Hand-over note, customer visit.

The customer is a specialist maker of machine-tending cells and sells them through dealers. He wants his own six-axis collaborative robot arm, to load and unload machine tools beside people. He expects 500 arms a year. Works cost should stay under about €9,000 each, because the dealer's margin comes on top.

**What it must do**
- Carry 12 kg with the load's centre up to 1200 mm from the shoulder axis and 100 mm off the tool face. Reach is 1200 mm.
- Move that load at 2 m/s.
- Return to a taught point within ±0.05 mm.
- Turn at least 300° either way from its middle position at the base and at each wrist joint.
- Work two shifts a day at 0 to 50 °C, in coolant mist and splashes: IP54.
- Use about 150 W on a typical cycle, without a fan.
- Hold its position when power fails. A stop must not depend on software. It will go for approval to ISO 10218-1.
- Let the operator lead it by hand from a control near the tool, and show its state there.

**What it must fit**
- Pedestal: four M10 bolts on a 180 mm circle, with two 8 mm dowels on a 174 mm circle. The foot must stay within a 210 mm square; the connector may stand out.
- Tools: ISO 9409-1-50-4-M6, with an eight-pin M8 socket giving 24 V at 2 A, two inputs, two outputs, and RS485 or two analog inputs.
- His existing cabinet: 48 V DC at up to 20 A, CAN FD and two stop lines, on a heavy-duty size 3A connector. The stop button is on the cabinet.

**What the dealers ask**
- Two people lift it onto the pedestal: 43 kg at most.
- No cables outside, since they snag on machine doors.
- Electronics in any joint can be reached with hand tools while the arm stays on its pedestal.

# The design

**What the load asks of each axis**

1. *Shoulder, J2.* The payload gives 12 × 9.81 × 1.2 = 141 N m. With estimated link masses, the stretched arm adds about 14 kg m × 9.81 = 137 N m. The total is 278 N m, half of it the arm itself, so every kilogram far out costs payload.

2. *Elbow, J3.* The worst case has the forearm level and the wrist turned to carry the load furthest out: 518 + √(125² + 211²) = 763 mm. That gives 90 N m, plus about 46 N m for the links: 136 N m.

3. *Wrist, J4.* The load's centre lies 245 mm from its axis: 29 N m, plus 3 N m for the last joint. J5 and J6 see less when the load lies in line with the tool.

**Reaching 1200 mm with few different parts**

4. *Offset wrist.* The links are 557 and 518 mm, and J6 stands 125 mm beyond J4: 1200 mm in all, with the tool pointing down. A wrist with three crossing axes usually needs belts or bevel gears in the forearm. Here each axis is a complete unit, built and run in on the bench.

5. *Three joint sizes for six axes.* One size throughout would put three 9.5 kg shoulder units where 2.3 kg units suffice. That is 21.6 kg more at about 1.1 m, or 230 N m more on J2. Six sizes would multiply tooling at 500 arms a year. J1 and J2 share the large size, J3 has the middle one, and J4 to J6 the small one.

**Gears that hold ±0.05 mm**

6. *Strain wave, not planetary.* One arcminute of backlash at 1200 mm is 0.35 mm. Strain wave gears have practically none. In the hat type I fix the flexspline's brim and take the output from the circular spline, which leaves a wide bore for cables.

7. *An absolute encoder on every output.* One count of 19 bits at 1200 mm is 2π × 1200 / 2¹⁹ = 0.014 mm. A second encoder reads the motor.

8. *Torque needed and given.* With this output the true ratio is one more than the nominal.

| | Needed | Gear, lasting / peak | Motor torque needed, before losses | Motor power / top speed |
|---|---|---|---|---|
| J2 | 278 N m | 281 / 459 N m | 278/121 = 2.3 N m | 1000 W / 317 rad/s = 3.2 N m |
| J3 | 136 N m | 140 / 204 N m | 136/101 = 1.35 N m | 600 / 317 = 1.9 N m |
| J4 | 32 N m | 48 / 70 N m | 32/101 = 0.32 N m | 250 / 393 = 0.64 N m |

J1 carries no weight about its own axis on a level pedestal; its 281 N m accelerates the arm. J5 and J6 repeat J4's drive. A crossed roller bearing takes the tilting load at each output.

9. *The shoulder is tight.* Size 32 is the largest reducer that the Ø153 barrel takes. The next size needs a wider, heavier barrel on two joints. The choice stays open until the links are weighed, as size 32 leaves a margin of only 1 %.

10. *Speed and current.* 2 m/s at 1200 mm is 95°/s, and J2 runs to 150°/s. Lifting takes 278 × 2/1.2 = 463 W at the joint, and an estimated 15 A with losses. The controller keeps the sum within 20 A.

**A slim arm without outside flanges**

11. *Cast A356 links.* The upper arm tapers from Ø153 to Ø119, so it needs no adapters. A straight extrusion would need one at the elbow, and milling from solid wastes most of the bar. Its waist carries about 170 N m on 40,500 mm³, or 4 MPa. The 4.5 mm wall is therefore far from its strength limit.

12. *Radial screws.* An outside flange with axial bolts would be wider than the barrel. From base to tool ring, each connection is instead a spigot inside a collar, held by countersunk screws: 32 M4 at the shoulder size, 32 M3 at the elbow and 24 M3 at the wrist. At the upper arm's foot, 250 N m puts up to 2 × 250/(32 × 0.0705) = 222 N along each screw's joint, and the gear's 459 N m peak up to 407 N. Friction has to carry this; the clamp force that the small heads and cast threads allow is still to be worked out. The three tube sockets have 24 M3 each and retaining compound.

13. *A squarish foot.* Spot faces of Ø22 on a 180 mm circle would need a round foot of at least 202 mm. The rounded square is 190.4 mm across and puts the bolts in its corners.

**Cables that twist inside**

14. *Hollow shafts.* The harness runs through each joint's axis in an acetal sleeve. Each length that twists is held at both ends, with a slack loop between. Conductors are 4 mm² as far as J3 and 1.5 mm² beyond.

**Stopping without software**

15. *Two stop lines.* One is the only supply of the gate drivers, the other the only supply of the brake coils. Opening them removes torque and closes spring-applied brakes. J2's brake holds 5 × 121 = 605 N m. Each joint has a second processor that checks the first. To help keep the works cost under €9,000, collisions are found from motor current instead of six torque sensors. Gear friction blurs that reading, so the arm can't be released until the force with which it strikes or clamps a person has been measured, and both processors of each joint hold speed and force to what proves safe. Beside people that will be well under 2 m/s: at that speed the 12 kg alone would strike a chest (40 kg, 25 N/mm) with 2 × √(12 × 40/52 × 25,000) = 960 N, and ISO/TS 15066 allows 280 N.

**Mist outside, heat inside**

16. *Sealing.* O-rings seal the spigots and foam gaskets the caps. A TPU band with a wiping lip covers each running gap and hides the screws. Lip seals keep the grease in the gear.

17. *Cooling.* The motor bridge's heat passes through a silicone pad into the encoder carrier, then through brake and motor case to the housing. The six brake coils take 6 × 8 = 48 W of the 150 W.

**Making**
- Joint housings, base, elbow piece: gravity die cast in A356, bored, drilled and painted. The hollow housings and elbow piece need sand cores; the base bore has 1.5° of draft.
- Upper arm and forearm: sand cast on cores, with thick ends for turned spigots and blind threads.
- Motor cases, bearing plates, encoder carriers: turned 6061-T6. Output flanges: turned 7075-T6.
- Motor shafts: turned, milled and ground C45. Hollow shafts: drawn tube, turned and slotted.
- Caps in ABS, bands in TPU, bezel in PC: injection moulded. Gaskets, pads and badges: die cut.
- Tool ring and flange: turned 6061-T6, anodised.
- Bought: reducers with output bearings, frameless motors, brakes, encoders, ball bearings, seals, plugs and screws.

**Assembly and service**
1. Bond stators and magnets; fit bearings and seals.
2. Stack motor, bearing plate and reducer into the housing. Tighten the reducer screws crosswise while the shaft turns, so the mesh centres the stack.
3. Fit the output flange with its hollow shaft, then the brake, encoders and boards from the cap side. Run the joint in.
4. Join base, J1, J2, upper arm, J3, elbow piece, forearm, J4, J5, J6 and tool end, threading and plugging the harness at each step. Stretch each band or ring over its screws before the next link goes on.
5. Fit gaskets, caps and badges. Calibrate.

For service, peel off the badge and undo three M3 screws. The boards and plugs are then open.

**Check against the brief**
- 12 kg at 1200 mm: to be tested. J2 needs 278 of 281 N m and J3 136 of 140 N m, and both figures rest on estimated link masses. If the weighed links pass either limit, they must be lightened or that reducer go up a size. At 1280 mm the limit is 11 kg.
- Reach: met, 1200 mm.
- 2 m/s: met by calculation, at about 15 of 20 A, but only with nobody in the arm's reach (15). The cell needs a scanner that slows the arm when someone comes near; the customer has yet to be asked.
- Work beside people: to be tested, as contact forces are not yet known (15).
- ±0.05 mm: to be tested.
- 300° either way: met, 360°. The controller keeps the ranges, as there are no hard stops. Harness life is to be tested.
- Two shifts: to be tested. 281 N m is an average-torque limit, and long hours at full reach and load shorten the gears' life, which has to be calculated for his cycle.
- IP54, 0 to 50 °C, 150 W without a fan: to be tested.
- Holding without power: met by calculation. J3 has the least margin, 2.5 × 101 = 252 N m against 136 N m.
- Stopping without software: provided by the two supply lines, to be tested. Firmware and ISO 10218-1 approval are still to be done.
- Hand guiding and status light: button and lamps are on J6's cap; the function is to be tested with the firmware. ISO 10218-1:2011 also asks for an enabling switch and an emergency stop there, which the cap must gain.
- Pedestal and tool face: hole patterns met, four Ø11 on 180 mm, two Ø8 on 174 mm and four M6 on 50 mm; fits for dowels, tool spigot, recess and pin are still to be set. Cabinet: connector met. Open is whether its stop lines give 12 V, 0.1 A and 48 V, 1.2 A, and whether it has a braking resistor. Tool socket: not yet met. Its contacts must be bought for 2 A, as many eight-pin M8 sockets carry only 1.5 A, and the tool board, which has inputs and outputs, must gain RS485 or two analog inputs. Foot: met, 190.4 of 210 mm.
- Mass: 38.9 of 43 kg by calculation, to be weighed.
- No outside cables: met.
- Access with hand tools: met, though a peeled badge may need replacing. Parting a tube socket needs heat.
- €9,000: not costed; quotes for 500 a year are needed before release. Shared joint sizes, castings and current-based collision sensing serve it.

design.py (build123d, millimetres) builds the pieces and their assembly, and ends with product, the parts list, where each made piece names the folder of its shop programs. Its other words: bodies: what moves as one, the first standing still; joins: how the copies of a body hold; joints: a tree, each at 0 in the pose drawn; couples: gears, screws, belts and cables; cables: drawn only; order: each copy with the way it comes from, and how far; show: about six seconds of the product at work; stands: false if it is held, hung or bolted down; mounted: what a wall, door or bench holds; yearly: how many are made in a year; spec: the ratings, loads, sizes and flows of such a product; drives: what moves each axis; tools: tool points with their payload; tolerances: datums, sizes and fits that matter, by piece. Part 1 of 3:

FILE: design.py
"""Six-axis collaborative arm, 12 kg at 1200 mm: six modular joints in three sizes, two cast tubes, an elbow piece and a base.

A joint is drawn with z along its axis toward the cap, x along its side port, and the origin where the two meet.
From the output up it stacks flange, strain wave reducer, bearing plate, motor, brake, encoders and two boards round a hollow shaft.
"""

import math
from collections import defaultdict
from dataclasses import dataclass, replace
from functools import cache

from build123d import *


# ---------------------------------------------------------------- axes and pose
SHOULDER_HEIGHT = 176.5
SHOULDER_OFFSET = 193
UPPER_ARM_LENGTH = 557
ELBOW_OFFSET = 127
FOREARM_LENGTH = 518
WRIST_OFFSET = 125
FLANGE_DISTANCE = 111.4
UPPER_ARM_LEAN = -45  # from upright, toward +x
FOREARM_LEAN = 45

# ---------------------------------------------------------------- sizes that all joints share
SEAM_SLANT = 25
SEAM_GAP = 0.4
GASKET, GASKET_ROOM = 2, 1.3  # soft foam, squeezed in a rebate behind the cap's lip
GASKET_INSET, GASKET_WIDTH, CAP_LIP = 1.1, 2.8, 0.9
RIB_ANGLES, RIB, RIB_DEPTH, RIB_FOOT, RIB_PLAY, RIB_DRAFT = (105, 225, 345), 1.2, 3, 4, 0.5, 0.5  # locate a cap in its housing
CAP_WALL = 2.5
BADGE = 0.5
RUNNING_GAP = 0.5
BAND_THICKNESS, BAND_PRESS = 1.5, 0.3
WIPER, WIPER_ROOT, WIPER_LEAN = 0.7, 2.5, 0.5  # the lip of a band
BAND_KEY = 0.8  # lies in the collar's clocking notch, so that the lip's drag can't turn the band
BAND_STRETCH, RING_STRETCH = 0.7, 0.4  # they are moulded this much small in radius, and lie flush once they are on
RING_THICKNESS, RING_LAND = 1.2, 4
LEAD_IN = 0.5
PLAY = 0.01  # off the radius of a short pilot
SLIDE_FITS = ((80, 0.03), (120, 0.036), (180, 0.043))  # ISO 286 H7/f6: the least clearance of a deep pilot, up to each diameter
PRESS = 0.01  # on the radius of a pressed seat
BOND = 0.025  # glue line
STOCK = 1  # left on cast faces that are machined
LIP_HEIGHT, LIP_WIDTH = 2, 1.5  # of the output flange
SLIDE_RING_WIDTH, SLIDE_RING_HEIGHT = 2, 2.5
PIN, PIN_LENGTH, PIN_SEAT, PIN_DROP = 3, 8, 5, 2.5  # clocks a spigot in its collar
TUBE_PIN_LENGTH, TUBE_PIN_SEAT, KEYWAY_DEPTH = 6, 4.5, 2.8  # clocks a tube in its socket
SEAL_NOSE, SEAL_STEP, SEAL_PLAY, SEAL_CONE = 4.6, 0.5, 0.03, 30  # a spigot's end is smaller, so that its O-ring passes the screw holes untouched
SEAL_WIDTH, SEAL_PRESS = 4, 0.1
LIP_CONE, LIP_LEAD, TRACK_STEP = 30, 0.6, 0.1  # a lip seal's lead-in, that of one which goes on back first, and its track under a bearing's seat
O_RING_CORD, O_RING_GROOVE, O_RING_DEPTH, O_RING_INSET = 1.5, 2, 1.2, 2.2  # near the end of each spigot
FACE_GROOVES = {0.8: (1.1, 0.6), 1: (1.4, 0.75), 1.5: (2, 1.1)}  # width and depth for each cord of the O-rings that keep the grease in
TUBE_COLLAR = 1
WASHER_GAP, WASHER_WAVES, STEEL_MODULUS = 1.2, 4, 206000
BEARING_LIP, END_FLOAT = 1.5, 0.05  # the rear bearing locates the motor shaft both ways, between this lip and the brake
CLIP, CLIP_WIDTH, CLIP_GROOVE, CLIP_GROOVE_DEPTH = 1.2, 2, 1.3, 0.5  # holds that bearing against the shaft's shoulder
HUB_START, TIP_GAP = 4, 1
SPLINE_PILOT = 2  # a rim on the output bearing's inner ring centres the circular spline
BEARING_FLOAT = 0.5  # the hollow shaft slides in its support bearing
SLEEVE_WALL, FLARE, FLARE_HEIGHT = 0.5, 0.7, 0.8
SPLINE_WALL = 0.6
RECESS = 1.5  # pilots the brake in the case and in the carrier
CARRIER_POCKET, CARRIER_WEB = 8, 5
ENCODER_RING, ENCODER_GAP, READER = 4, 0.5, 3
READER_SPAN, READER_SCREW_SPAN = 64, 40
STANDOFF, STUD, BOARD = 12, 6, 1.6
BOARD_BORE = 7.5
CAP_BOSS_FLOOR = 2
RING_SCREW, RING_SCREW_LENGTH, RING_SCREW_ANGLE = 2, 4, 180  # holds an encoder ring
ZERO_SLOT, RING_TRAVEL = 1.5, 0.75  # along the hollow shaft: the output ring's screw finds the joint's zero in it, and slides this far either way
POST_ANGLES = (60, 180, 300)
BRAKE_BOLT_ANGLES = (90, 210, 330)
HEAT_BOSS_SPAN, PAD, PAD_ROOM, PAD_INSET = 58, 1.5, 1.2, 0.3  # a boss of the carrier takes the motor bridge's heat through a squeezed pad
READER_SLOT, READER_LEAD_DROP = 4, 2.5  # open toward the brake, so that the motor reader's lead is laid in with its plug on
OUTPUT_READER_ANGLE, MOTOR_READER_ANGLE = 105, 225
POWER_ANGLE, BUS_ANGLE, BRAKE_LEAD_ANGLE, MOTOR_LEAD_ANGLE = 125, 147, 195, 255  # all on the seam's low side, where they stand free once the cap is off
LEAD_SLOT_ANGLE = 250
HEADER_ANGLE, HEADER_RADIUS = 168, 13.5
SHAFT_MOUTH, SHAFT_BUS_ANGLE = 13, 90  # of the plugs that face the hollow shaft
BAY_START, BAY_WIDTH, BAY_NECK = 9, 24, 10  # the control board is open over the power board's shaft plug
TRUNK_WIRE, WRIST_WIRE, BUS_CABLE, SIGNAL_WIRE = 3.4, 2.5, 3.5, 2  # over the insulation; 4 and 1.5 mm2 of copper
BEND = 3  # diameters
WIRE_LEVEL, TIE_LEAD, TIE_SPAN, TIE_HOLE = 3.7, 2.5, 8.5, 3  # a tie before each of those plugs takes the twist
GROMMET_BORE, GROMMET_RIM, GROMMET_HEAD = 6, 9, 1  # guards the edge of a board's bore
P_CLIP_WALL, P_CLIP_WIDTH, P_CLIP_REACH, P_CLIP_SCREW = 1, 8, 3.5, 8  # holds the far end of each length that twists
P_CLIP_FLAT, P_CLIP_THREAD = 0.5, 7  # its seat on a motor case, facing the side port

PITCH = {2: 0.4, 2.5: 0.45, 3: 0.5, 4: 0.7, 5: 0.8, 6: 1, 10: 0.75}
TAP_DRILL = {2: 1.6, 2.5: 2.05, 3: 2.5, 4: 3.3, 5: 4.2, 6: 5, 10: 9.25}
CLEARANCE = {2: 2.4, 2.5: 2.9, 3: 3.4, 4: 4.5, 5: 5.5, 10: 11}
CAP_HEAD = {2: 3.8, 2.5: 4.5, 3: 5.5, 4: 7, 5: 8.5}
HEX_KEY = {2: 1.5, 2.5: 2, 3: 2.5, 4: 3, 5: 4}
FINE_CLEARANCE = {3: 3.2, 4: 4.3}
SMALL_HEAD, SINK = {3: 5, 4: 7}, 0.05  # small-head countersunk screws, and how far they lie under the collar's face
CONE_POINT = 0.375  # ISO 4027: length of the point over thread size
DRILL_POINT = 118


def slide_fit(seat):
    """The radius of a pilot that slides into a seat of this radius."""
    return seat - next(clearance for most, clearance in SLIDE_FITS if 2 * seat <= most) / 2


@dataclass(frozen=True)
class Bearing:
    name: str
    d: float
    D: float
    width: float
    grams: float

    @property
    def split(self):
        return (self.d + 0.32 * (self.D - self.d)) / 2


@dataclass(frozen=True)
class Screws:
    size: float
    length: float
    count: int
    circle: float = 0  # radius

    @property
    def angles(self):
        return [(k + 0.5) * 360 / self.count for k in range(self.count)]


@dataclass(frozen=True)
class Plug:
    """A keyed plug, mated with its header.."""

    name: str
    what: str
    finish: str
    grams: float
    width: float
    depth: float  # along the board's radius
    height: float
    poles: int = 0  # of those whose pins are drilled for
    pitch: float = 0
    plus: int = 0  # of a shaft plug: its 48 V pole lies toward +y or -y of the joint

    pins = property(lambda p: [(k - (p.poles - 1) / 2) * p.pitch for k in range(p.poles)])


@dataclass(frozen=True)
class Rear:
    """What stands behind the motor, in radii."""

    name: str
    bearing: Bearing
    support: Bearing
    rotor_seat: float
    hub: float
    hub_flats: float
    ring_seat: float
    brake: float
    brake_height: float
    brake_name: str
    brake_torque: float  # through the gear, it stays under the reducer's momentary limit
    bolts: Screws
    pocket: float
    ring: float
    reader_screws: float
    posts: float
    plugs: float
    power_plug: Plug
    shaft_plug: Plug
    motor_plug: Plug
    tube: float
    tube_collar: float  # seats on the flange
    tube_seat_length: float
    tube_bore: float
    sleeve: float
    bundle: float  # across the harness, as a P-clip grips it

    carrier = property(lambda r: r.brake + 2)
    web = property(lambda r: r.brake_height + CARRIER_POCKET)
    deck = property(lambda r: r.web + CARRIER_WEB)
    shaft_end = property(lambda r: r.brake_height + ENCODER_GAP + ENCODER_RING)
    output_ring = property(lambda r: r.deck + READER + ENCODER_GAP)
    tube_end = property(lambda r: r.output_ring + ENCODER_RING + 1)
    power_board = property(lambda r: r.deck + STANDOFF)
    heat_boss = property(lambda r: r.power_board - PAD_ROOM)
    control_board = property(lambda r: r.power_board + BOARD + STANDOFF)
    power_radius = property(lambda r: r.plugs + 3.5)
    control_radius = property(lambda r: r.plugs + 1.5)
    signal_mouth = property(lambda r: r.plugs - BEND * SIGNAL_WIRE - 2)
    bus_mouth = property(lambda r: r.plugs - BEND * BUS_CABLE - 0.5)


@dataclass(frozen=True)
class Cap:
    rows: tuple  # height, half width, squareness
    top: float
    edge: float
    dish: float
    dish_depth: float
    pillar: float = 0
    dish_squareness: float = 2.22

    floor = property(lambda c: c.top - c.dish_depth)
    dish_floor = property(lambda c: c.dish - 0.8 * c.dish_depth)


@dataclass(frozen=True)
class Joint:
    """One size of joint. Radii, and heights along its axis."""

    name: str
    radius: float
    face: float
    port: float
    blend: float
    seam: float
    cap: Cap
    band: float
    # the inside
    wall: float
    spigot: float
    spigot_length: float
    collar_screws: Screws
    gear: int
    ratio: int
    bore: float
    reducer_height: float
    race: float
    spline: float
    spline_width: float
    flexspline: float
    main_screws: Screws
    output_screws: Screws
    cam_screws: Screws
    cord: float
    spline_o_ring: float  # bore, across
    brim_o_ring: float
    nose: float
    nose_lead: float  # off the tip, as DIN 3760 asks of a shaft that enters a seal lip first
    nose_seal: float
    well: float  # in the flange, for that tip
    shaft_bore: float
    front: Bearing
    washer: float  # thickness; it only takes up the bearings' play, and the rear bearing takes the wave generator's thrust
    washer_height: float  # free
    front_seal: float
    plate: float
    case_flange: float
    case: float
    ledge: float
    ledge_height: float
    stator: float
    air_gap: float
    stack: float
    winding: float
    watts: int
    phase_wire: float
    lead_slot: float  # width
    rear: Rear
    rated: float  # the reducer's limit for the average torque
    peak: float  # its limit for repeated peaks

    collar = property(lambda s: s.radius - BAND_THICKNESS)
    screw_drop = property(lambda s: 1.5 * s.collar_screws.size)
    collar_end = property(lambda s: s.face - RUNNING_GAP)
    mouth = property(lambda s: s.spigot + LIP_WIDTH + SLIDE_RING_WIDTH)
    flange_top = property(lambda s: s.collar_end + LIP_HEIGHT)
    flange_face = property(lambda s: s.collar_end - s.spigot_length)
    bearing_face = property(lambda s: s.flange_top + 0.5 + s.main_screws.size)
    spline_face = property(lambda s: s.bearing_face - 1 - s.spline_width)
    seal_floor = property(lambda s: s.spline_face - 1 - SEAL_WIDTH)
    well_floor = property(lambda s: s.seal_floor - s.well)
    hub_face = property(lambda s: s.well_floor - s.rear.tube_seat_length)
    tip = property(lambda s: s.well_floor + TUBE_COLLAR * (s.rear.tube_collar > s.shaft_bore) + TIP_GAP)
    track = property(lambda s: s.front.d / 2 - TRACK_STEP)
    cam_seat = property(lambda s: s.bearing_face - 1)
    cam_web = property(lambda s: s.cam_screws.length - 2 * s.cam_screws.size)
    brim = property(lambda s: s.bearing_face + s.reducer_height)
    plate_top = property(lambda s: s.brim + s.plate)
    washer_seat = property(lambda s: s.plate_top - s.front.width - WASHER_GAP)
    plate_nose = property(lambda s: s.washer_seat - 1.5 - SEAL_WIDTH)
    shoulder = property(lambda s: s.plate_top + s.case_flange)
    ledge_top = property(lambda s: s.shoulder + s.ledge_height)
    stack_start = property(lambda s: s.plate_top + 1 + s.winding)
    stack_end = property(lambda s: s.stack_start + s.stack)
    case_floor = property(lambda s: s.stack_end + s.winding + 1.5)
    bearing_seat = property(lambda s: s.case_floor + BEARING_LIP)
    brake_seat = property(lambda s: s.bearing_seat + s.rear.bearing.width)
    clip_height = property(lambda s: (s.case_floor + s.brake_seat) / 2)
    lead_exit = property(lambda s: min(s.rear.plugs, s.stator - 4.5))
    lead_floor = property(lambda s: s.case_floor - 0.5)
    pillar_foot = property(lambda s: s.brake_seat + s.rear.control_board + BOARD)
    seam_plane = property(lambda s: Plane(origin=(0, 0, s.seam)).rotated((0, -SEAM_SLANT, 0)))


@dataclass(frozen=True)
class Socket:
    """Takes a tube's spigot, with a pin and an O-ring. The spigot is bonded, and clamped by countersunk screws under a thin ring."""

    radius: float
    spigot: float
    spigot_length: float
    ring: float
    collar_screws: Screws

    length = property(lambda k: k.ring + RING_LAND)
    screw_drop = property(lambda k: RING_LAND + k.ring / 2)
    collar = property(lambda k: k.radius - RING_THICKNESS)


YELLOW_PLUG, BLACK_PLUG, WHITE_PLUG = "#e0b010 plastic", "black plastic", "white plastic"
ARM_POWER_PLUG = Plug("Arm power plug", "Mega-Fit latched plug and header, single row, 2 poles, 26 A", BLACK_PLUG, 5, 12.5, 8.6, 24, 2, 5.7)
ARM_SHAFT_PLUG = Plug("Arm shaft power plug", "Mega-Fit latched plug and side-entry header, single row, 2 poles, 26 A", BLACK_PLUG, 6, 12.5, 33, 10.5, 2, 5.7, plus=1)
ARM_MOTOR_PLUG = Plug("Arm motor plug", "Mega-Fit latched plug and header, single row, 3 poles, 26 A", BLACK_PLUG, 7, 18.2, 8.6, 24, 3, 5.7)
POWER_PLUG = Plug("Power plug", "XT30U keyed plug and header, 2 poles, 15 A", YELLOW_PLUG, 2, 10.2, 5.2, 16, 2, 5)
SHAFT_PLUG = Plug("Shaft power plug", "XT30PW keyed plug and side-entry header, 2 poles, 15 A", YELLOW_PLUG, 2.5, 10.2, 25, 5.2, 2, 5, plus=-1)
MOTOR_PLUG = Plug("Motor plug", "MR30 keyed plug and header, 3 poles, 15 A", YELLOW_PLUG, 3, 12, 5.2, 14, 3, 3.5)
TOOL_POWER_PLUG = Plug("Tool power plug", "JST VH latched plug and side-entry header, 2 poles, 10 A", WHITE_PLUG, 1.5, 7.9, 19.5, 9.5, 2, 3.96)
BRAKE_PLUG = Plug("Brake plug", "JST PH keyed plug and header, 2 poles", WHITE_PLUG, 0.3, 6, 4.5, 8)
BUS_PLUG = Plug("Bus plug", "JST GH keyed plug and header, 7 poles", WHITE_PLUG, 0.4, 12, 5.5, 4.3)
SIGNAL_PLUG = Plug("Signal plug", "JST GH keyed plug and header, 6 poles", WHITE_PLUG, 0.4, 10.7, 5.5, 4.3)
IO_PLUG = Plug("Tool lead plug", "JST GH keyed plug and header, 10 poles", WHITE_PLUG, 0.6, 15.7, 5.5, 4.3)
BOARD_HEADER = Plug("Board header", "stacking header and socket, 2 x 9 poles, 2 mm pitch", BLACK_PLUG, 1.5, 18, 4, STANDOFF)

ARM_REAR = Rear("Arm", Bearing("6807", 35, 47, 7, 28), Bearing("6704", 20, 27, 4, 6), rotor_seat=19.25, hub=17, hub_flats=31, ring_seat=15,
                brake=40, brake_height=16, brake_name="Arm", brake_torque=5, bolts=Screws(4, 35, 3, 35.5), pocket=31, ring=24, reader_screws=27.5, posts=34,
                plugs=47, power_plug=ARM_POWER_PLUG, shaft_plug=ARM_SHAFT_PLUG, motor_plug=ARM_MOTOR_PLUG,
                tube=11, tube_collar=11, tube_seat_length=7, tube_bore=8.5, sleeve=8, bundle=7)
ELBOW_REAR = replace(ARM_REAR, brake_name="Elbow", brake_torque=2.5)  # the same brake with lighter springs
WRIST_REAR = Rear("Wrist", Bearing("6805", 25, 37, 7, 22), Bearing("6702", 15, 21, 4, 4), rotor_seat=14, hub=12, hub_flats=22, ring_seat=10.5,
                  brake=30, brake_height=12, brake_name="Wrist", brake_torque=0.8, bolts=Screws(3, 30, 3, 26), pocket=22, ring=16, reader_screws=19, posts=25,
                  plugs=35.5, power_plug=POWER_PLUG, shaft_plug=SHAFT_PLUG, motor_plug=MOTOR_PLUG,
                  tube=8, tube_collar=9, tube_seat_length=6, tube_bore=6.5, sleeve=6.25, bundle=6)

SHOULDER = Joint("Shoulder", radius=76.5, face=-85.5, port=96.5, blend=8, seam=61, band=10.5,
                 cap=Cap(((-85.5, 76.5, 2), (-15, 79, 2), (40, 76.5, 2.05), (104, 68, 2.22)), top=110.5, edge=11, dish=51, dish_depth=4, pillar=30),
                 wall=5, spigot=70.5, spigot_length=15, collar_screws=Screws(4, 12, 32),
                 gear=32, ratio=120, bore=71, reducer_height=30, race=57, spline=55, spline_width=14, flexspline=41,
                 main_screws=Screws(5, 50, 12, 66), output_screws=Screws(5, 30, 16, 50), cam_screws=Screws(4, 16, 6, 21.5),
                 cord=1.5, spline_o_ring=88, brim_o_ring=120, nose=17.5, nose_lead=1.5, nose_seal=21, well=2.5,
                 shaft_bore=12.5, front=Bearing("6810", 50, 65, 7, 50), washer=0.6, washer_height=1.8, front_seal=29,
                 plate=5, case_flange=6, case=56, ledge=60, ledge_height=11, stator=52, air_gap=32, stack=30, winding=7, watts=1000, phase_wire=3.4,
                 lead_slot=12, rear=ARM_REAR, rated=281, peak=459)
ELBOW = Joint("Elbow", radius=59.5, face=-67.5, port=69.5, blend=4, seam=42, band=8,
              cap=Cap(((-67.5, 59.5, 2), (-10, 61.5, 2), (35, 59.7, 2.05), (79, 54.5, 2.22)), top=83, edge=7, dish=42, dish_depth=3, pillar=6),
              wall=4.5, spigot=54, spigot_length=12, collar_screws=Screws(3, 10, 32),
              gear=25, ratio=100, bore=55, reducer_height=25, race=44, spline=42.5, spline_width=10, flexspline=32,
              main_screws=Screws(4, 40, 12, 51), output_screws=Screws(4, 25, 16, 38.5), cam_screws=Screws(3, 12, 6, 17.2),
              cord=1, spline_o_ring=68, brim_o_ring=93, nose=14, nose_lead=1.25, nose_seal=17.5, well=2,
              shaft_bore=11.75, front=Bearing("6808", 40, 52, 7, 32), washer=0.5, washer_height=1.8, front_seal=23.5,
              plate=4, case_flange=4, case=44, ledge=46.5, ledge_height=9, stator=40, air_gap=25, stack=24, winding=5, watts=600, phase_wire=2.8,
              lead_slot=10, rear=ELBOW_REAR, rated=140, peak=204)
WRIST = Joint("Wrist", radius=45, face=-58.5, port=58, blend=9, seam=40.5, band=8,
              cap=Cap(((-58.5, 45, 2), (-5, 46.3, 2), (40, 45.4, 2.05), (87, 42.5, 2.22)), top=89.5, edge=3, dish=31, dish_depth=2, pillar=15),
              wall=4, spigot=39.5, spigot_length=12, collar_screws=Screws(3, 8, 24),
              gear=17, ratio=100, bore=40, reducer_height=23.5, race=31.5, spline=30, spline_width=7, flexspline=22,
              main_screws=Screws(3, 35, 12, 37), output_screws=Screws(3, 25, 16, 27), cam_screws=Screws(2.5, 8, 4, 12.5),
              cord=0.8, spline_o_ring=47, brim_o_ring=67, nose=10, nose_lead=1, nose_seal=13, well=2.5,
              shaft_bore=8.5, front=Bearing("6706", 30, 37, 4, 8), washer=0.4, washer_height=1.7, front_seal=18.5,
              plate=3, case_flange=3, case=32, ledge=33.5, ledge_height=7.5, stator=29, air_gap=18.5, stack=20, winding=5, watts=250, phase_wire=2,
              lead_slot=8, rear=WRIST_REAR, rated=48, peak=70)
TOOL_JOINT = replace(WRIST, cap=Cap((*WRIST.cap.rows[:3], (98, 42, 2.22)), top=100, edge=2.5, dish=32, dish_depth=0.6, pillar=25))
PORT_WRAP = 86  # degrees round the barrel that a side port's blend reaches

# ---------------------------------------------------------------- tubes and elbow piece
SOCKET_SCREWS, SOCKET_RING = Screws(3, 10, 24), 5.5  # the screws lie under the ring
UPPER_SOCKET = Socket(ELBOW.radius, ELBOW.spigot, spigot_length=15, ring=SOCKET_RING, collar_screws=SOCKET_SCREWS)
FORE_SOCKET = Socket(WRIST.radius, WRIST.spigot, spigot_length=15, ring=SOCKET_RING, collar_screws=SOCKET_SCREWS)
WRIST_SOCKET_PORT = 59
TUBE_WALL, FOREARM_WALL = 4.5, 4
UPPER_ARM_START = SHOULDER.port + SHOULDER.band
UPPER_ARM_END = UPPER_ARM_LENGTH - ELBOW.port - UPPER_SOCKET.length
UPPER_ARM_ROWS = ((UPPER_ARM_START, SHOULDER.radius), (200, 68.5), (295, 60), (385, 56.8), (UPPER_ARM_END, ELBOW.radius))
ELBOW_PORT, ELBOW_BLEND, ELBOW_WRAP = 68, 5, 64
FOREARM_START = ELBOW_PORT + FORE_SOCKET.length
FOREARM_END = FOREARM_LENGTH - WRIST_SOCKET_PORT - FORE_SOCKET.length
FOREARM_ROWS = ((FOREARM_START, WRIST.radius), (160, 40.2), (270, 37.3), (370, 39.7), (FOREARM_END, WRIST.radius))
ELBOW_MOUTH = -ELBOW_OFFSET - ELBOW.collar_end
ELBOW_SHAPE = Cap(((ELBOW_MOUTH + ELBOW.band, ELBOW.radius, 2), (0, 60, 2.12), (54, 55, 2.5)), top=63, edge=7, dish=38.5, dish_depth=7, dish_squareness=2.9)

# ---------------------------------------------------------------- base
BASE_TOP = SHOULDER_HEIGHT + SHOULDER.collar_end
FOOT_HEIGHT = 12
BASE_ROWS = ((FOOT_HEIGHT, 94.5, 3.5), (24, 86.7, 2.9), (39, 81.2, 2.4), (58, 78, 2.1), (BASE_TOP - SHOULDER.band, SHOULDER.radius, 2))
FOOT_HALF_WIDTH = 95
RECESS_WALL, RECESS_CORNER, BASE_DRAFT = 52.1, 9, 1.5
BASE_BORE = SHOULDER.spigot - STOCK - 1
FOOT_BOLTS = Screws(10, 0, 4, 90)
SPOT_FACE, SPOT_FACE_DEPTH = 22, 1  # for ISO 7089 washers
FOOT_DOWEL, FOOT_DOWEL_RADIUS, FOOT_DOWEL_DEPTH = 8, 87, 8
COVER_RADIUS, COVER_THICKNESS, COVER_RECESS = 80, 1.5, 3.5
COVER_SCREWS = Screws(3, 6, 4, 76.5)
COVER_GASKET_BORE, COVER_GASKET, COVER_REBATE = 71, 73.5, 73.7  # the gasket lies inside the screws
COVER_FOAM, COVER_FOAM_ROOM = 1, 0.7
BOSS_FACE = 92.5
BOSS_ROWS = ((66, 84, 78), (81, 53, 66), (97, 44, 61))  # out from the axis, width, top
INLET_HEIGHT, INLET_BORE, INLET_SCREW_PITCH = 37, 22, 30  # heavy-duty size 3A bulkhead housing
INLET_FLANGE, INLET_SHOULDER, INLET_BODY, INLET_FRONT = (28, 42, 3), 12, 26, 17
INLET_GASKET, INLET_GASKET_ROOM, INLET_SCREW, INLET_THREAD = 1.2, 1, 10, 7.5
BASE_CLIP, CLINCH_HOLE, CLINCH_LENGTH = 36, 4.2, 8  # on a self-clinching standoff in the cover, toward the inlet; the screw's thread lock seals it

# ---------------------------------------------------------------- tool end: the face is ISO 9409-1-50-4-M6
TOOL_SEAM, TOOL_BODY_END = -83, -105
TOOL_PILOT, TOOL_PILOT_LENGTH, TOOL_POCKET, TOOL_POCKET_FLOOR = 33, 4.5, 30.5, -96.5
TOOL_LEAD_IN = 0.8  # for the O-ring
ISO_SPIGOT, ISO_RECESS, ISO_RECESS_DEPTH, ISO_PIN, ISO_PIN_DEPTH = 63, 31.5, 6.2, 6, 7
ISO_HOLES = Screws(6, 9, 4, 25)
TOOL_SCREWS, TOOL_THREAD = Screws(3, 20, 6, 37), 6.5  # blind, as they lie outside the O-ring
TOOL_O_RING = TOOL_SEAM + TOOL_PILOT_LENGTH - O_RING_INSET
TOOL_SCREW_SEAT, TOOL_COUNTERBORE = -98, 6
TOOL_POST_RADIUS, TOOL_STANDOFF, TOOL_BOARD_RADIUS = 24.5, 6, 30
TOOL_SOCKET_HEIGHT, TOOL_SOCKET_FLAT, TOOL_SOCKET_SPOT = -91, 44, 14
TOOL_SOCKET_THREAD, TOOL_SOCKET_SHANK = 10, 9  # M10 x 0.75: the plug of its lead passes the core hole end on
TOOL_POWER_ANGLE, TOOL_POWER_MOUTH, TOOL_BUS_ANGLE, TOOL_IO_MOUTH, TOOL_LEAD = 90, 10, 285, 20, 1.1
TOOL_PIN_ANGLE, TOOL_PIN_SEAT = 180, 4.5  # clocks the flange on its ring

# ---------------------------------------------------------------- hand-guiding button
BEZEL_RADIUS, BEZEL_HEIGHT, BEZEL_SEAT, BEZEL_WALL = 20.5, 4, 17, 2
KEY_RADIUS, KEY_BRIM, KEY_WALL = 7, 9, 1
BUTTON_BOARD_RADIUS, BUTTON_SCREW_RADIUS, BUTTON_BOARD_DROP = 16, 11.5, 4
BUTTON_PLUG_ANGLE, BUTTON_PLUG_MOUTH = 270, 15


# ================================================================ shapes that many pieces use
def polar(radius, angle, z=0.0):
    return Vector(radius * math.cos(math.radians(angle)), radius * math.sin(math.radians(angle)), z)


def radial(radius, angle, z):
    """A place on a cylinder, with z pointing outward and y along the cylinder's axis."""
    return Location(Plane(polar(radius, angle, z), x_dir=polar(1, angle + 90), z_dir=polar(1, angle)))


def around(radius, angles, z, down=False):
    return [Pos(polar(radius, a, z)) * Rot(180 * down, 0, 0) for a in angles]


def corners(profile):
    """The points of a half section (r, z); a third number is a chamfer at that corner."""
    out = []
    for before, (r, z, *chamfer), after in zip([profile[-1], *profile], profile, [*profile[1:], profile[0]]):
        for other in (before, after) if chamfer else ():
            share = chamfer[0] / math.dist((r, z), other[:2])
            out.append((r + (other[0] - r) * share, z + (other[1] - z) * share))
        out += [] if chamfer else [(r, z)]
    return out


def half_section(profile):
    return Face(Wire.make_polygon([(r, 0, z) for r, z in corners(profile)]))


def turned(profile):
    return Solid.revolve(half_section(profile), 360, Axis.Z)


def ring_profile(inner, outer, z0, z1, *chamfer):
    inside = chamfer if inner else ()
    return [(inner, z0, *inside), (outer, z0, *chamfer), (outer, z1, *chamfer), (inner, z1, *inside)]


def rod(radius, z0, z1):
    return turned(ring_profile(0, radius, z0, z1))


def point_length(d):
    return d / 2 / math.tan(math.radians(DRILL_POINT / 2))


def drill_depth(size, thread):
    return thread + 3 * PITCH[size]


def blind_hole(d, depth):
    return turned([(0, 1), (d / 2, 1), (d / 2, -depth), (0, -depth - point_length(d))])


def tapped_hole(size, thread):
    core, depth = TAP_DRILL[size], drill_depth(size, thread)
    return turned([(0, 1), (size / 2, 1), (size / 2, -thread), (core / 2, -thread), (core / 2, -depth), (0, -depth - point_length(core))])


def sunk_hole(d, across, depth):
    """A hole through a curved wall, with a 90 degree countersink."""
    return turned([(0, 0.05), (across / 2 + 0.05, 0.05), (d / 2, (d - across) / 2), (d / 2, -depth), (0, -depth)])


def cut_at(places, tool):
    with Locations(*places):
        add(tool, mode=Mode.SUBTRACT)


OUTLINE_ANGLES = range(135, 495, 15)


def squircle(half_width, squareness, angle):
    a = math.radians(angle)
    return half_width / (abs(math.cos(a)) ** squareness + abs(math.sin(a)) ** squareness) ** (1 / squareness)


def closed_curve(points):
    return Wire([Edge.make_spline(points, periodic=True, parameters=list(range(len(points) + 1)))])


def outline(z, half_width, squareness):
    return closed_curve([polar(squircle(half_width, squareness, a), a, z) for a in OUTLINE_ANGLES])


def between(rows, z):
    """The row at z, on the smooth curve through the given rows."""
    weights = [math.prod((z - b[0]) / (a[0] - b[0]) for b in rows if b is not a) for a in rows]
    return [sum(w * row[i] for w, row in zip(weights, rows)) for i in range(len(rows[0]))]


def on_barrel(rows, angle, z, inset=0.0):
    _, half_width, squareness = between(rows, z)
    return polar(squircle(half_width - inset, max(squareness, 2), angle), angle, z)


def barrel(rows, z0, z1, inset=0.0):
    """Round at the output, bellied, and a little square toward the cap."""
    return Solid.make_loft([closed_curve([on_barrel(rows, a, z0 + (z1 - z0) * k / 6, inset) for a in OUTLINE_ANGLES]) for k in range(7)])


def side_port(rows, radius, length, blend, wrap):
    """A trumpet along x, from a circle at its end to a saddle that lies tangent on the barrel."""
    arcs = []
    for turn in map(math.radians, OUTLINE_ANGLES):
        angle, z = wrap * math.sin(turn), (radius + blend) * math.cos(turn)
        foot = on_barrel(rows, angle, z, 0.1)
        normal = (on_barrel(rows, angle + 1, z) - on_barrel(rows, angle - 1, z)).cross(on_barrel(rows, angle, z + 1) - on_barrel(rows, angle, z - 1))
        rim = Vector(0, foot.Y, foot.Z).normalized() * radius
        arcs.append((rim + Vector(length, 0, 0), rim + Vector((foot - rim).dot(normal) / normal.X, 0, 0), foot))
    sections = [closed_curve([a * (1 - t) ** 2 + b * 2 * t * (1 - t) + c * t * t for a, b, c in arcs]) for t in (0, 0.2, 0.4, 0.6, 0.8, 1)]
    root = closed_curve([Vector(0, foot.Y, foot.Z) / 2 for _, _, foot in arcs])
    return Solid(Shell([*Shell.make_loft(sections).faces(), *Shell.make_loft([sections[-1], root]).faces(), Face(sections[0]), Face(root)])).fix()


def crowned(cap, z0, inset=0.0):
    """A barrel from z0 up, closed by a rounded edge."""
    z, half_width, squareness = cap.rows[-1]
    z, top = z - 0.6 * inset, cap.top - inset
    edge = [closed_curve([on_barrel(cap.rows, a, z, inset) for a in OUTLINE_ANGLES]),
            outline(z + 0.65 * (top - z), half_width - 0.8 * inset - 0.38 * cap.edge, squareness),
            outline(top, half_width - 0.5 * inset - cap.edge, squareness)]
    sides = barrel(cap.rows, z0, z, inset).faces().sort_by(Axis.Z)[:-1]
    return Solid(Shell([*sides, *Shell.make_loft(edge).faces(), Face(edge[-1])])).fix()


def dish(cap, grown=0.0):
    squareness = cap.dish_squareness
    return Solid.make_loft([outline(cap.floor - grown, cap.dish_floor + 0.5 * grown, squareness), outline(cap.top + 1, cap.dish + 0.8 + 1.3 * grown, squareness)], ruled=True)


def port_place(x):
    """The end of a side port: z points out of it, and x toward its clocking notch."""
    return Location(Plane((x, 0, 0), x_dir=(0, 0, -1), z_dir=(1, 0, 0)))


# A collar or socket is drawn with its end at z = 0, and takes a spigot that comes from +z.
def bore_depth(fit):
    return fit.spigot_length + 1


def seal_bore(fit):
    return fit.spigot - SEAL_STEP


def mouth_steps(fit):
    """From a bore's mouth to its floor: the spigot's seat, the O-ring's lead-in, and the bore in which it seals."""
    land, cone = fit.spigot_length - SEAL_NOSE, SEAL_STEP / math.tan(math.radians(SEAL_CONE))
    return [(fit.spigot + LEAD_IN, 0), (fit.spigot, -LEAD_IN), (fit.spigot, -land), (seal_bore(fit), -land - cone), (seal_bore(fit), -bore_depth(fit))]


def spigot_steps(fit, shoulder, way):
    """From a spigot's end to its shoulder; way is -1 for one that points down."""
    nose, length, land = seal_bore(fit) - SEAL_PLAY, fit.spigot_length, fit.spigot_length - SEAL_NOSE
    seat = fit.spigot - BOND if isinstance(fit, Socket) else slide_fit(fit.spigot)
    steps = [(nose - LEAD_IN, length), (nose, length - LEAD_IN), (nose, land + SEAL_STEP / 2), (seat, land - SEAL_STEP / 2), (seat, 0)]
    return [(r, shoulder + way * out) for r, out in steps]


def o_ring_height(fit, shoulder, way):
    return shoulder + way * (fit.spigot_length - O_RING_INSET)


def mouth_cutter(fit):
    return turned([(0, 1), (fit.spigot + LEAD_IN + 1, 1), *mouth_steps(fit)[1:], (0, -bore_depth(fit))])


NOTCH_WIDTH, NOTCH_DEPTH = PIN + 0.05, PIN_DROP + PIN / 2 + 0.5


def notch_cutter(fit, depth):
    return Solid.make_box(depth + 2, NOTCH_WIDTH, 10, Plane((fit.spigot - 2, -NOTCH_WIDTH / 2, -NOTCH_DEPTH)))


def countersink(fit):
    return SMALL_HEAD[fit.collar_screws.size] + 2 * SINK


def collar_cutters(fit):
    screw = fit.collar_screws
    hole = sunk_hole(FINE_CLEARANCE[screw.size], countersink(fit), fit.collar - fit.spigot + 1)
    return [mouth_cutter(fit), notch_cutter(fit, KEYWAY_DEPTH if isinstance(fit, Socket) else 8), *(hole.moved(radial(fit.collar, a, -fit.screw_drop)) for a in screw.angles)]


def collar_nose(fit):
    if isinstance(fit, Socket):
        return turned([(0, -fit.length), (fit.collar, -fit.length), (fit.collar, -RING_LAND), (fit.radius, -RING_LAND), (fit.radius, 0), (0, 0)])
    return rod(fit.collar, -fit.band, 0)


def collar_thread(fit):
    screw = fit.collar_screws
    return round(screw.length - (fit.collar - SINK - fit.spigot) + 1.5 * PITCH[screw.size] + 0.3, 1)


def pin_seat(fit):
    return TUBE_PIN_SEAT if isinstance(fit, Socket) else PIN_SEAT


def pin_place(fit, shoulder, way, sunk=0.0):
    return radial(fit.spigot - sunk, 0, shoulder + way * PIN_DROP)


def spigot_screws(fit, shoulder, way):
    return [radial(fit.spigot, a, shoulder + way * fit.screw_drop) for a in fit.collar_screws.angles]


def spigot_cutters(fit, shoulder, way):
    """Threads for a collar's screws, and the clocking pin's hole. All are blind: none passes the O-ring by."""
    hole = tapped_hole(fit.collar_screws.size, collar_thread(fit))
    return [blind_hole(PIN, pin_seat(fit) + 1).moved(pin_place(fit, shoulder, way)), *(hole.moved(at) for at in spigot_screws(fit, shoulder, way))]


def o_ring_groove(spigot, z):
    return ring_profile(spigot - O_RING_DEPTH, spigot + 1, z - O_RING_GROOVE / 2, z + O_RING_GROOVE / 2)


def face_groove(s, bore, z, way):
    """For an O-ring of this bore, in a face at z; way is -1 for one that is cut downward."""
    (width, depth), middle = FACE_GROOVES[s.cord], (bore + s.cord) / 2
    return ring_profile(middle - width / 2, middle + width / 2, z, z + way * depth)


# ================================================================ castings
def port_fit(s, socket):
    """What a housing's side port carries, where that begins, and where it ends."""
    start = WRIST_SOCKET_PORT if socket is FORE_SOCKET else s.port
    return socket or s, start, start + (socket.length if socket else s.band)


@cache
def housing_skin(s, port):
    rows = s.cap.rows
    return barrel(rows, s.face - 5, rows[-1][0]).fuse(side_port(rows, s.radius, port, s.blend, PORT_WRAP))


@cache
def housing_room(s, fit, end, past=10):
    """The hollow as cast: the room round motor and boards, the reducer's seat with its stock, and the side port."""
    seat, foot = s.bore - STOCK, s.shoulder - STOCK
    gear_room = turned([(0, s.face - past), (seat, s.face - past), (seat, foot, 1.5), (s.ledge, foot), (s.ledge, s.ledge_top + 1), (0, s.ledge_top + 1)])
    seat_wall = turned([(0, s.face), (s.bore + s.wall, s.face), (s.bore + s.wall, s.ledge_top, 2), (0, s.ledge_top)])
    port = rod(seal_bore(fit) - STOCK, -end, past).moved(port_place(end)).cut(seat_wall)
    return barrel(s.cap.rows, s.ledge_top, s.cap.rows[-1][0] + past, s.wall).fuse(gear_room, port)


def reducer_seat_profile(s):
    floor = s.face + SLIDE_RING_HEIGHT
    return [(0, s.face - 1), (s.mouth, s.face - 1), (s.mouth, floor), (s.bore, floor, LEAD_IN), (s.bore, s.shoulder), (0, s.shoulder)]


@cache
def make_housing(s, socket=None):
    fit, start, end = port_fit(s, socket)
    screw = s.main_screws
    with BuildPart() as housing:
        add(housing_skin(s, start))
        split(bisect_by=s.seam_plane, keep=Keep.BOTTOM)
        split(bisect_by=Plane.XY.offset(s.face), keep=Keep.TOP)
        add(collar_nose(fit).moved(port_place(end)))
        add(housing_room(s, fit, end), mode=Mode.SUBTRACT)
        revolve(half_section(reducer_seat_profile(s)), Axis.Z, mode=Mode.SUBTRACT)
        cut_at(around(screw.circle, screw.angles, s.shoulder), rod(screw.size / 2, -0.1, s.ledge_height + 0.1))
        add([c.moved(port_place(end)) for c in collar_cutters(fit)], mode=Mode.SUBTRACT)
    return housing.part


ELBOW_COLLAR = Pos(0, 0, ELBOW_MOUTH) * Rot(180, 0, 0)


@cache
def elbow_skin():
    rows = ELBOW_SHAPE.rows
    return crowned(ELBOW_SHAPE, rows[0][0]).fuse(side_port(rows, FORE_SOCKET.radius, ELBOW_PORT, ELBOW_BLEND, ELBOW_WRAP))


@cache
def elbow_room(past=10):
    neck = ELBOW_MOUTH + bore_depth(ELBOW) + 2
    room = crowned(ELBOW_SHAPE, neck, ELBOW.wall).cut(dish(ELBOW_SHAPE, ELBOW.wall))
    return room.fuse(rod(seal_bore(ELBOW) - STOCK, ELBOW_MOUTH - past, neck + 1), rod(seal_bore(FORE_SOCKET) - STOCK, -FOREARM_START, past).moved(port_place(FOREARM_START)))


@cache
def make_elbow_piece():
    with BuildPart() as elbow:
        add(elbow_skin())
        add(dish(ELBOW_SHAPE), mode=Mode.SUBTRACT)
        add([collar_nose(ELBOW).moved(ELBOW_COLLAR), collar_nose(FORE_SOCKET).moved(port_place(FOREARM_START))])
        add(elbow_room(), mode=Mode.SUBTRACT)
        add([c.moved(ELBOW_COLLAR) for c in collar_cutters(ELBOW)], mode=Mode.SUBTRACT)
        add([c.moved(port_place(FOREARM_START)) for c in collar_cutters(FORE_SOCKET)], mode=Mode.SUBTRACT)
    return elbow.part


def waisted(rows, low, high, z0=None, z1=None, inset=0.0):
    """The half section of a tube: its curved side from z0 to z1, with straight steps (r, z) below and above, closed on the axis."""
    z0, z1 = z0 or rows[0][0], z1 or rows[-1][0]
    side = [Vector(between(rows, z)[1] - inset, 0, z) for z in (z0 + (z1 - z0) * k / 8 for k in range(9))]
    rest = [side[-1], *(Vector(r, 0, z) for r, z in [*high, (0, high[-1][1]), (0, low[0][1]), *low]), side[0]]
    return Face(Wire([Edge.make_spline(side), *(Edge.make_line(a, b) for a, b in zip(rest, rest[1:]))]))


@dataclass(frozen=True)
class Tube:
    rows: tuple
    wall: float
    low: tuple  # the collar or socket that takes this end, and the end's bore
    high: tuple

    start = property(lambda t: t.rows[0][0])
    end = property(lambda t: t.rows[-1][0])
    ends = property(lambda t: ((t.low[0], t.start, -1), (t.high[0], t.end, 1)))


UPPER_ARM = Tube(UPPER_ARM_ROWS, TUBE_WALL, (SHOULDER, 56), (UPPER_SOCKET, 43))
FOREARM = Tube(FOREARM_ROWS, FOREARM_WALL, (FORE_SOCKET, 28.5), (FORE_SOCKET, 28.5))


def tube_room(t, past=10):
    low = [(t.low[1], t.start - t.low[0].spigot_length - past), (t.low[1], t.start + 2)]
    high = [(t.high[1], t.end - 2), (t.high[1], t.end + t.high[0].spigot_length + past)]
    return waisted(t.rows, low, high, t.start + 20, t.end - 20, t.wall)


@cache
def make_tube(t):
    low, high = t.ends
    with BuildPart() as arm:
        revolve(waisted(t.rows, spigot_steps(*low), spigot_steps(*high)[::-1]), Axis.Z)
        revolve(tube_room(t), Axis.Z, mode=Mode.SUBTRACT)
        for fit, shoulder, way in t.ends:
            revolve(half_section(o_ring_groove(seal_bore(fit), o_ring_height(fit, shoulder, way))), Axis.Z, mode=Mode.SUBTRACT)
            add(spigot_cutters(fit, shoulder, way), mode=Mode.SUBTRACT)
    return arm.part


BASE_COLLAR = Pos(0, 0, BASE_TOP) * Rot(0, 0, 90)
INLET_PLACE = radial(BOSS_FACE, 270, INLET_HEIGHT)
INLET_SCREWS = [INLET_PLACE * Pos(0, way * INLET_SCREW_PITCH / 2, 0) for way in (-1, 1)]
COVER_ANGLES = [a + 15 for a in COVER_SCREWS.angles]
COVER_THREAD = 6
CLINCH_PLACE = Pos(ARM_REAR.bundle / 2 + P_CLIP_WALL + P_CLIP_REACH, -BASE_CLIP)


def boss_outline(out, width, top):
    left, right = Vector(-width / 2, -out, top - width / 2), Vector(width / 2, -out, top - width / 2)
    feet = [Vector(way * (width / 2 + 2), -out, FOOT_HEIGHT - 2) for way in (1, -1)]
    return Wire([Edge.make_three_point_arc(left, (0, -out, top), right), *(Edge.make_line(a, b) for a, b in zip([right, *feet], [*feet, left]))])


@cache
def bolt_recesses():
    with BuildPart() as recesses:
        for turn in range(0, 360, 90):
            with BuildSketch(Plane.XY.offset(FOOT_HEIGHT).rotated((0, 0, turn))):
                with Locations((RECESS_WALL, RECESS_WALL)):
                    RectangleRounded(100, 100, RECESS_CORNER, align=Align.MIN)
            extrude(amount=BASE_TOP, taper=-BASE_DRAFT)
    return recesses.part


@cache
def base_skin(under=0.0):
    """The flared body as cast, with its four bolt recesses and the inlet's boss."""
    lean = math.tan(math.radians(BASE_DRAFT))
    with BuildPart() as skin:
        loft([Face(outline(*row)) for row in BASE_ROWS])
        add(bolt_recesses(), mode=Mode.SUBTRACT)
        loft([Face(outline(-under, FOOT_HALF_WIDTH + under * lean + 0.2, BASE_ROWS[0][2])), Face(outline(FOOT_HEIGHT, FOOT_HALF_WIDTH - 0.3, BASE_ROWS[0][2]))], ruled=True)
        boss = Solid.make_loft([boss_outline(*row) for row in BOSS_ROWS])
        add(boss.split(Plane((0, -FOOT_HALF_WIDTH + 0.5, FOOT_HEIGHT), z_dir=(0, 1, -lean)), Keep.TOP))
    return skin.part


def base_room(past=5):
    lean = math.tan(math.radians(BASE_DRAFT))
    return turned([(0, -past), (BASE_BORE + (BASE_TOP + past) * lean, -past), (BASE_BORE - past * lean, BASE_TOP + past), (0, BASE_TOP + past)])


@cache
def make_base():
    with BuildPart() as base:
        add(base_skin())
        add(collar_nose(SHOULDER).moved(BASE_COLLAR))
        add([base_room(), rod(COVER_RADIUS + 0.5, -1, COVER_RECESS), rod(COVER_REBATE, -1, COVER_RECESS + COVER_FOAM_ROOM)], mode=Mode.SUBTRACT)
        add([c.moved(BASE_COLLAR) for c in collar_cutters(SHOULDER)], mode=Mode.SUBTRACT)
        cut_at(around(FOOT_BOLTS.circle, FOOT_BOLTS.angles, 0), rod(CLEARANCE[FOOT_BOLTS.size] / 2, -1, FOOT_HEIGHT + 1))
        cut_at(around(FOOT_BOLTS.circle, FOOT_BOLTS.angles, FOOT_HEIGHT), rod(SPOT_FACE / 2, -SPOT_FACE_DEPTH, 1))
        cut_at(around(FOOT_DOWEL_RADIUS, (0, 180), 0, down=True), blind_hole(FOOT_DOWEL, FOOT_DOWEL_DEPTH))
        cut_at(around(COVER_SCREWS.circle, COVER_ANGLES, COVER_RECESS, down=True), tapped_hole(COVER_SCREWS.size, COVER_THREAD))
        add(Solid.make_box(200, 10, 80, Plane((-100, -BOSS_FACE - 10, FOOT_HEIGHT + 0.5))), mode=Mode.SUBTRACT)
        cut_at([INLET_PLACE], rod(INLET_BORE / 2, BASE_BORE - BOSS_FACE - 4, 1))
        cut_at(INLET_SCREWS, tapped_hole(3, INLET_THREAD))
    return base.part


@cache
def make_base_cover():
    with BuildPart() as cover:
        with BuildSketch():
            Circle(COVER_RADIUS)
            with Locations(*around(COVER_SCREWS.circle, COVER_ANGLES, 0)):
                Circle(CLEARANCE[COVER_SCREWS.size] / 2, mode=Mode.SUBTRACT)
            with Locations(CLINCH_PLACE):
                Circle(CLINCH_HOLE / 2, mode=Mode.SUBTRACT)
        extrude(amount=COVER_THICKNESS)
    return cover.part


@cache
def make_base_gasket():
    with BuildPart() as gasket:
        with BuildSketch():
            Circle(COVER_GASKET)
            Circle(COVER_GASKET_BORE, mode=Mode.SUBTRACT)
        extrude(amount=COVER_FOAM)
    return gasket.part


# ================================================================ caps, gaskets and bands
def cap_skirt(s):
    return s.seam - s.radius * math.tan(math.radians(SEAM_SLANT)) - 8


def cap_seat(s):
    return s.pillar_foot + s.cap.pillar


@cache
def cap_outside(s):
    """With the dish, and three screw wells. The self-adhesive badge hides and seals them, and is peeled off to open the cap."""
    seat, floor, hole = cap_seat(s), cap_seat(s) + CAP_BOSS_FLOOR, CLEARANCE[3] / 2
    well = turned([(0, seat), (hole, seat), (hole, floor), (3.1, floor), (3.2, s.cap.top), (0, s.cap.top)])
    holes = [well.moved(at) for at in around(s.rear.posts, POST_ANGLES, 0)]
    if s is TOOL_JOINT:
        holes.append(rod(BEZEL_SEAT, s.cap.floor - CAP_WALL, s.cap.top + 1))
    return crowned(s.cap, cap_skirt(s)).cut(dish(s.cap)).cut(*holes)


def on_seam(s, angle, inset, lift=0.0):
    """Where the seam's plane, or one that lies this far above it, cuts the barrel."""
    slant, spot = math.radians(SEAM_SLANT), Vector()
    for _ in range(7):
        spot = on_barrel(s.cap.rows, angle, s.seam + lift / math.cos(slant) + spot.X * math.tan(slant), inset)
    return spot


def seam_outline(s, inset, lift=0.0):
    """That cut all round, in the seam's own coordinates."""
    points = [s.seam_plane.to_local_coords(on_seam(s, angle, inset, lift)) for angle in OUTLINE_ANGLES]
    return closed_curve([Vector(p.X, p.Y) for p in points])


def cap_rib(s, angle):
    """A rib down the cap's wall, and its foot, which enters the housing."""
    rim = on_seam(s, angle, s.wall + RIB_PLAY)
    outer, z0 = math.hypot(rim.X, rim.Y), rim.Z - RIB_FOOT
    sections = []
    for z in (z0, s.cap.top):
        grown = (z - z0) * math.tan(math.radians(RIB_DRAFT))
        sections.append(Wire.make_polygon([(x, way * (RIB / 2 + grown), z) for x, way in ((outer - RIB_DEPTH - grown, -1), (outer + 10, -1), (outer + 10, 1), (outer - RIB_DEPTH - grown, 1))]))
    rib = Solid.make_loft(sections, ruled=True).rotate(Axis.Z, angle)
    return rib, rib & turned([(0, z0), (outer - 1, z0), (outer, z0 + 2), (outer, rim.Z + 3), (0, rim.Z + 3)])


@cache
def cap_room(s):
    """Three ribs and three bosses stand in it; each boss is centred on its pillar by a rim."""
    seat, ceiling = cap_seat(s), s.cap.top
    boss = turned([(0, seat), (3.3, seat), (3.4, seat - 1.5), (4.7, seat - 1.5), (4.9, ceiling), (0, ceiling)])
    room = crowned(s.cap, cap_skirt(s) - 1, CAP_WALL).cut(dish(s.cap, CAP_WALL))
    return room.cut(*(boss.moved(at) for at in around(s.rear.posts, POST_ANGLES, 0)), *(cap_rib(s, a)[0] for a in RIB_ANGLES))


def gasket_rebate(s):
    floor = s.seam_plane.offset(GASKET_ROOM).location * Face(seam_outline(s, CAP_LIP, GASKET_ROOM))
    return Solid.extrude(floor, (0, 0, -2 * GASKET_ROOM))


@cache
def make_cap(s):
    with BuildPart() as cap:
        add(cap_outside(s))
        add(cap_room(s), mode=Mode.SUBTRACT)
        split(bisect_by=s.seam_plane.offset(SEAM_GAP), keep=Keep.TOP)
        add(gasket_rebate(s), mode=Mode.SUBTRACT)
        add([cap_rib(s, a)[1] for a in RIB_ANGLES])
    return cap.part

def badge_outline(s):
    return outline(0, s.cap.dish_floor - 0.3, s.cap.dish_squareness)


@cache
def make_badge(s):
    with BuildPart() as badge:
        with BuildSketch():
            add(Face(badge_outline(s)))
            if s is TOOL_JOINT:
                Circle(BEZEL_RADIUS + 0.3, mode=Mode.SUBTRACT)
        extrude(amount=BADGE)
    return badge.part


def gasket_outlines(s):
    return [seam_outline(s, inset, (SEAM_GAP + GASKET_ROOM) / 2) for inset in (GASKET_INSET, GASKET_INSET + GASKET_WIDTH)]


@cache
def make_gasket(s):
    outer, inner = gasket_outlines(s)
    with BuildPart() as gasket:
        extrude(Face(outer, [inner]), amount=GASKET, dir=(0, 0, 1))
    return gasket.part


def band_profile(fit):
    """Stretched over the screws of a collar or socket. A collar's band has a slanted lip, which bends where it wipes the face beyond the running gap."""
    if isinstance(fit, Socket):
        return ring_profile(fit.collar - RING_STRETCH, fit.radius + 0.1 - RING_STRETCH, -fit.length + 0.05, -RING_LAND - 0.05)
    inner, outer, tip = fit.collar - BAND_STRETCH, fit.radius + 0.1 - BAND_STRETCH, RUNNING_GAP + BAND_PRESS
    return [(inner, -fit.band), (outer, -fit.band), (outer, -WIPER_ROOT), (outer - WIPER_LEAN, tip),
            (outer - WIPER_LEAN - WIPER, tip), (outer - WIPER, -WIPER_ROOT), (inner, -WIPER_ROOT)]


def revolved(profile):
    with BuildPart() as piece:
        revolve(half_section(profile), Axis.Z)
    return piece.part


@cache
def make_band(fit):
    with BuildPart() as band:
        revolve(half_section(band_profile(fit)), Axis.Z)
        if not isinstance(fit, Socket):
            with Locations((fit.collar - BAND_STRETCH, 0, -WIPER_ROOT)):
                Box(2 * BAND_KEY, PIN - 0.2, NOTCH_DEPTH - WIPER_ROOT - 0.2, align=(Align.CENTER, Align.CENTER, Align.MAX))
    return band.part


# ================================================================ the drive's made pieces
def slide_ring_profile(s):
    """Pressed into the housing's mouth, where the collar shuts it in."""
    inner, outer, top = s.spigot + LIP_WIDTH + 0.15, s.mouth + 5 * PRESS, s.face + SLIDE_RING_HEIGHT
    return [(inner, s.face), (outer, s.face), (outer, top, LEAD_IN), (inner, top)]


@cache
def make_slide_ring(s):
    return revolved(slide_ring_profile(s))


def tube_seat(s):
    return s.rear.support.d / 2


def output_flange_profile(s):
    lip, hub, relief = s.spigot + LIP_WIDTH, s.nose_seal + 2.5, s.spline_face - 1
    return [(tube_seat(s), s.hub_face, 0.3), (hub, s.hub_face, LEAD_IN), (hub, s.flange_face), *spigot_steps(s, s.collar_end, -1),
            (lip, s.collar_end, 0.3), (lip, s.flange_top, LEAD_IN), (s.spline, s.flange_top, LEAD_IN),
            (s.spline, s.spline_face), (s.flexspline + 0.5, s.spline_face), (s.flexspline + 0.5, relief), (s.nose_seal, relief, LEAD_IN),
            (s.nose_seal, s.seal_floor), (s.nose + 0.5, s.seal_floor), (s.nose + 0.5, s.well_floor), (tube_seat(s), s.well_floor, 0.3)]


@cache
def make_output_flange(s):
    screw = s.output_screws
    with BuildPart() as flange:
        revolve(half_section(output_flange_profile(s)), Axis.Z)
        revolve(half_section(o_ring_groove(seal_bore(s), o_ring_height(s, s.collar_end, -1))), Axis.Z, mode=Mode.SUBTRACT)
        revolve(half_section(face_groove(s, s.spline_o_ring, s.spline_face, -1)), Axis.Z, mode=Mode.SUBTRACT)
        cut_at(around(screw.circle, screw.angles, 0), rod(CLEARANCE[screw.size] / 2, s.flange_face - 1, s.spline_face + 1))
        add(spigot_cutters(s, s.collar_end, -1), mode=Mode.SUBTRACT)
    return flange.part


def hollow_shaft_profile(s):
    """A shoulder or collar squares it on the flange; while the bond cures, a fixture on the spline's seat centres its far end."""
    r, z = s.rear, s.brake_seat
    seat, journal, shoulder, end = tube_seat(s) - BOND, r.support.d / 2 - PLAY, z + r.web - BEARING_FLOAT, z + r.tube_end
    collar = [(r.tube_collar, s.well_floor + TUBE_COLLAR), (r.tube, s.well_floor + TUBE_COLLAR)] if r.tube_collar > r.tube else []
    return [(r.tube_bore, s.hub_face), (seat, s.hub_face, 0.4), (seat, s.well_floor), (r.tube_collar, s.well_floor), *collar, (r.tube, shoulder), (journal, shoulder),
            (journal, end, 0.3), (r.tube_bore, end, 0.3)]


def zero_slot_place(s):
    return Pos(0, 0, s.brake_seat + s.rear.output_ring) * ring_screw_place(tube_seat(s))


@cache
def make_hollow_shaft(s):
    with BuildPart() as shaft:
        revolve(half_section(hollow_shaft_profile(s)), Axis.Z)
        with BuildSketch(Plane(zero_slot_place(s))):
            SlotCenterToCenter(2 * RING_TRAVEL, ZERO_SLOT, rotation=90)
        extrude(amount=s.rear.tube_bore - tube_seat(s) - 0.5, mode=Mode.SUBTRACT)
    return shaft.part


def sleeve_profile(s):
    """Both ends are staked hot over the hollow shaft. XT30 and GH plugs pass its bore; Mega-Fit contacts are pushed into their plug after threading."""
    outer, flare, z0, z1 = s.rear.sleeve, s.rear.tube_bore + FLARE, s.hub_face, s.brake_seat + s.rear.tube_end
    return [(outer - SLEEVE_WALL, z0 - FLARE_HEIGHT, 0.3), (flare, z0 - FLARE_HEIGHT), (flare, z0), (outer, z0),
            (outer, z1), (flare, z1), (flare, z1 + FLARE_HEIGHT), (outer - SLEEVE_WALL, z1 + FLARE_HEIGHT, 0.3)]


@cache
def make_sleeve(s):
    return revolved(sleeve_profile(s))


def pilot_rim(s, z0, z1):
    """The rim of a disc that slides down the reducer's seat. Its land is so narrow that it passes at any tilt, and can't jam."""
    radius = slide_fit(s.bore)
    land = math.floor(2 * math.sqrt(8 * s.bore * (s.bore - radius))) / 2
    return [(radius, z, (z1 - z0 - land) / 2) for z in (z0, z1)]


def bearing_plate_profile(s):
    nose, lip = s.flexspline - SPLINE_WALL - 0.6, min(s.front.split + 0.8, s.front_seal - 1.2)
    seal_top = s.plate_nose + SEAL_WIDTH
    return [(s.front_seal, s.plate_nose, LEAD_IN), (nose, s.plate_nose, LEAD_IN), (nose, s.brim), *pilot_rim(s, s.brim, s.plate_top),
            (s.front.D / 2, s.plate_top, LEAD_IN), (s.front.D / 2, s.washer_seat), (lip, s.washer_seat), (lip, seal_top), (s.front_seal, seal_top)]


@cache
def make_bearing_plate(s):
    screw = s.main_screws
    with BuildPart() as plate:
        revolve(half_section(bearing_plate_profile(s)), Axis.Z)
        revolve(half_section(face_groove(s, s.brim_o_ring, s.brim, 1)), Axis.Z, mode=Mode.SUBTRACT)
        cut_at(around(screw.circle, screw.angles, 0), rod(CLEARANCE[screw.size] / 2, s.brim - 1, s.plate_top + 1))
    return plate.part


def motor_case_profile(s):
    r, top = s.rear, s.brake_seat + RECESS
    seat, lip = r.bearing.D / 2, r.bearing.split + 1.5
    return [(s.stator, s.plate_top, LEAD_IN), *pilot_rim(s, s.plate_top, s.shoulder), (s.case, s.shoulder), (s.case, top, LEAD_IN),
            (r.brake, top, 0.3), (r.brake, s.brake_seat), (seat, s.brake_seat, 0.3), (seat, s.bearing_seat - END_FLOAT), (lip, s.bearing_seat - END_FLOAT),
            (lip, s.case_floor), (s.stator - 1, s.case_floor), (s.stator - 1, s.stack_end), (s.stator, s.stack_end)]


def clip_seat(s):
    return radial(s.case - P_CLIP_FLAT, 0, s.clip_height)


@cache
def make_motor_case(s):
    """The phase leads rise through an open slot in its end wall, so they stand inside its barrel while it enters the housing."""
    screw, bolt = s.main_screws, s.rear.bolts
    with BuildPart() as case:
        revolve(half_section(motor_case_profile(s)), Axis.Z)
        cut_at(around(screw.circle, screw.angles, 0), rod(CLEARANCE[screw.size] / 2, s.plate_top - 1, s.shoulder + 1))
        cut_at(around(bolt.circle, BRAKE_BOLT_ANGLES, 0), rod(bolt.size / 2, s.case_floor - 1, s.brake_seat + 1))
        with BuildSketch(Plane.XY.offset(s.lead_floor).rotated((0, 0, LEAD_SLOT_ANGLE))):
            with Locations((s.lead_exit + 10, 0)):
                SlotCenterToCenter(20, s.lead_slot)
        extrude(amount=s.brake_seat + RECESS - s.lead_floor, mode=Mode.SUBTRACT)
        with Locations((s.case - P_CLIP_FLAT, 0, s.lead_floor)):
            Box(2 * P_CLIP_FLAT, s.case, s.case, align=(Align.MIN, Align.CENTER, Align.MIN), mode=Mode.SUBTRACT)
        cut_at([clip_seat(s)], tapped_hole(3, P_CLIP_THREAD))
    return case.part
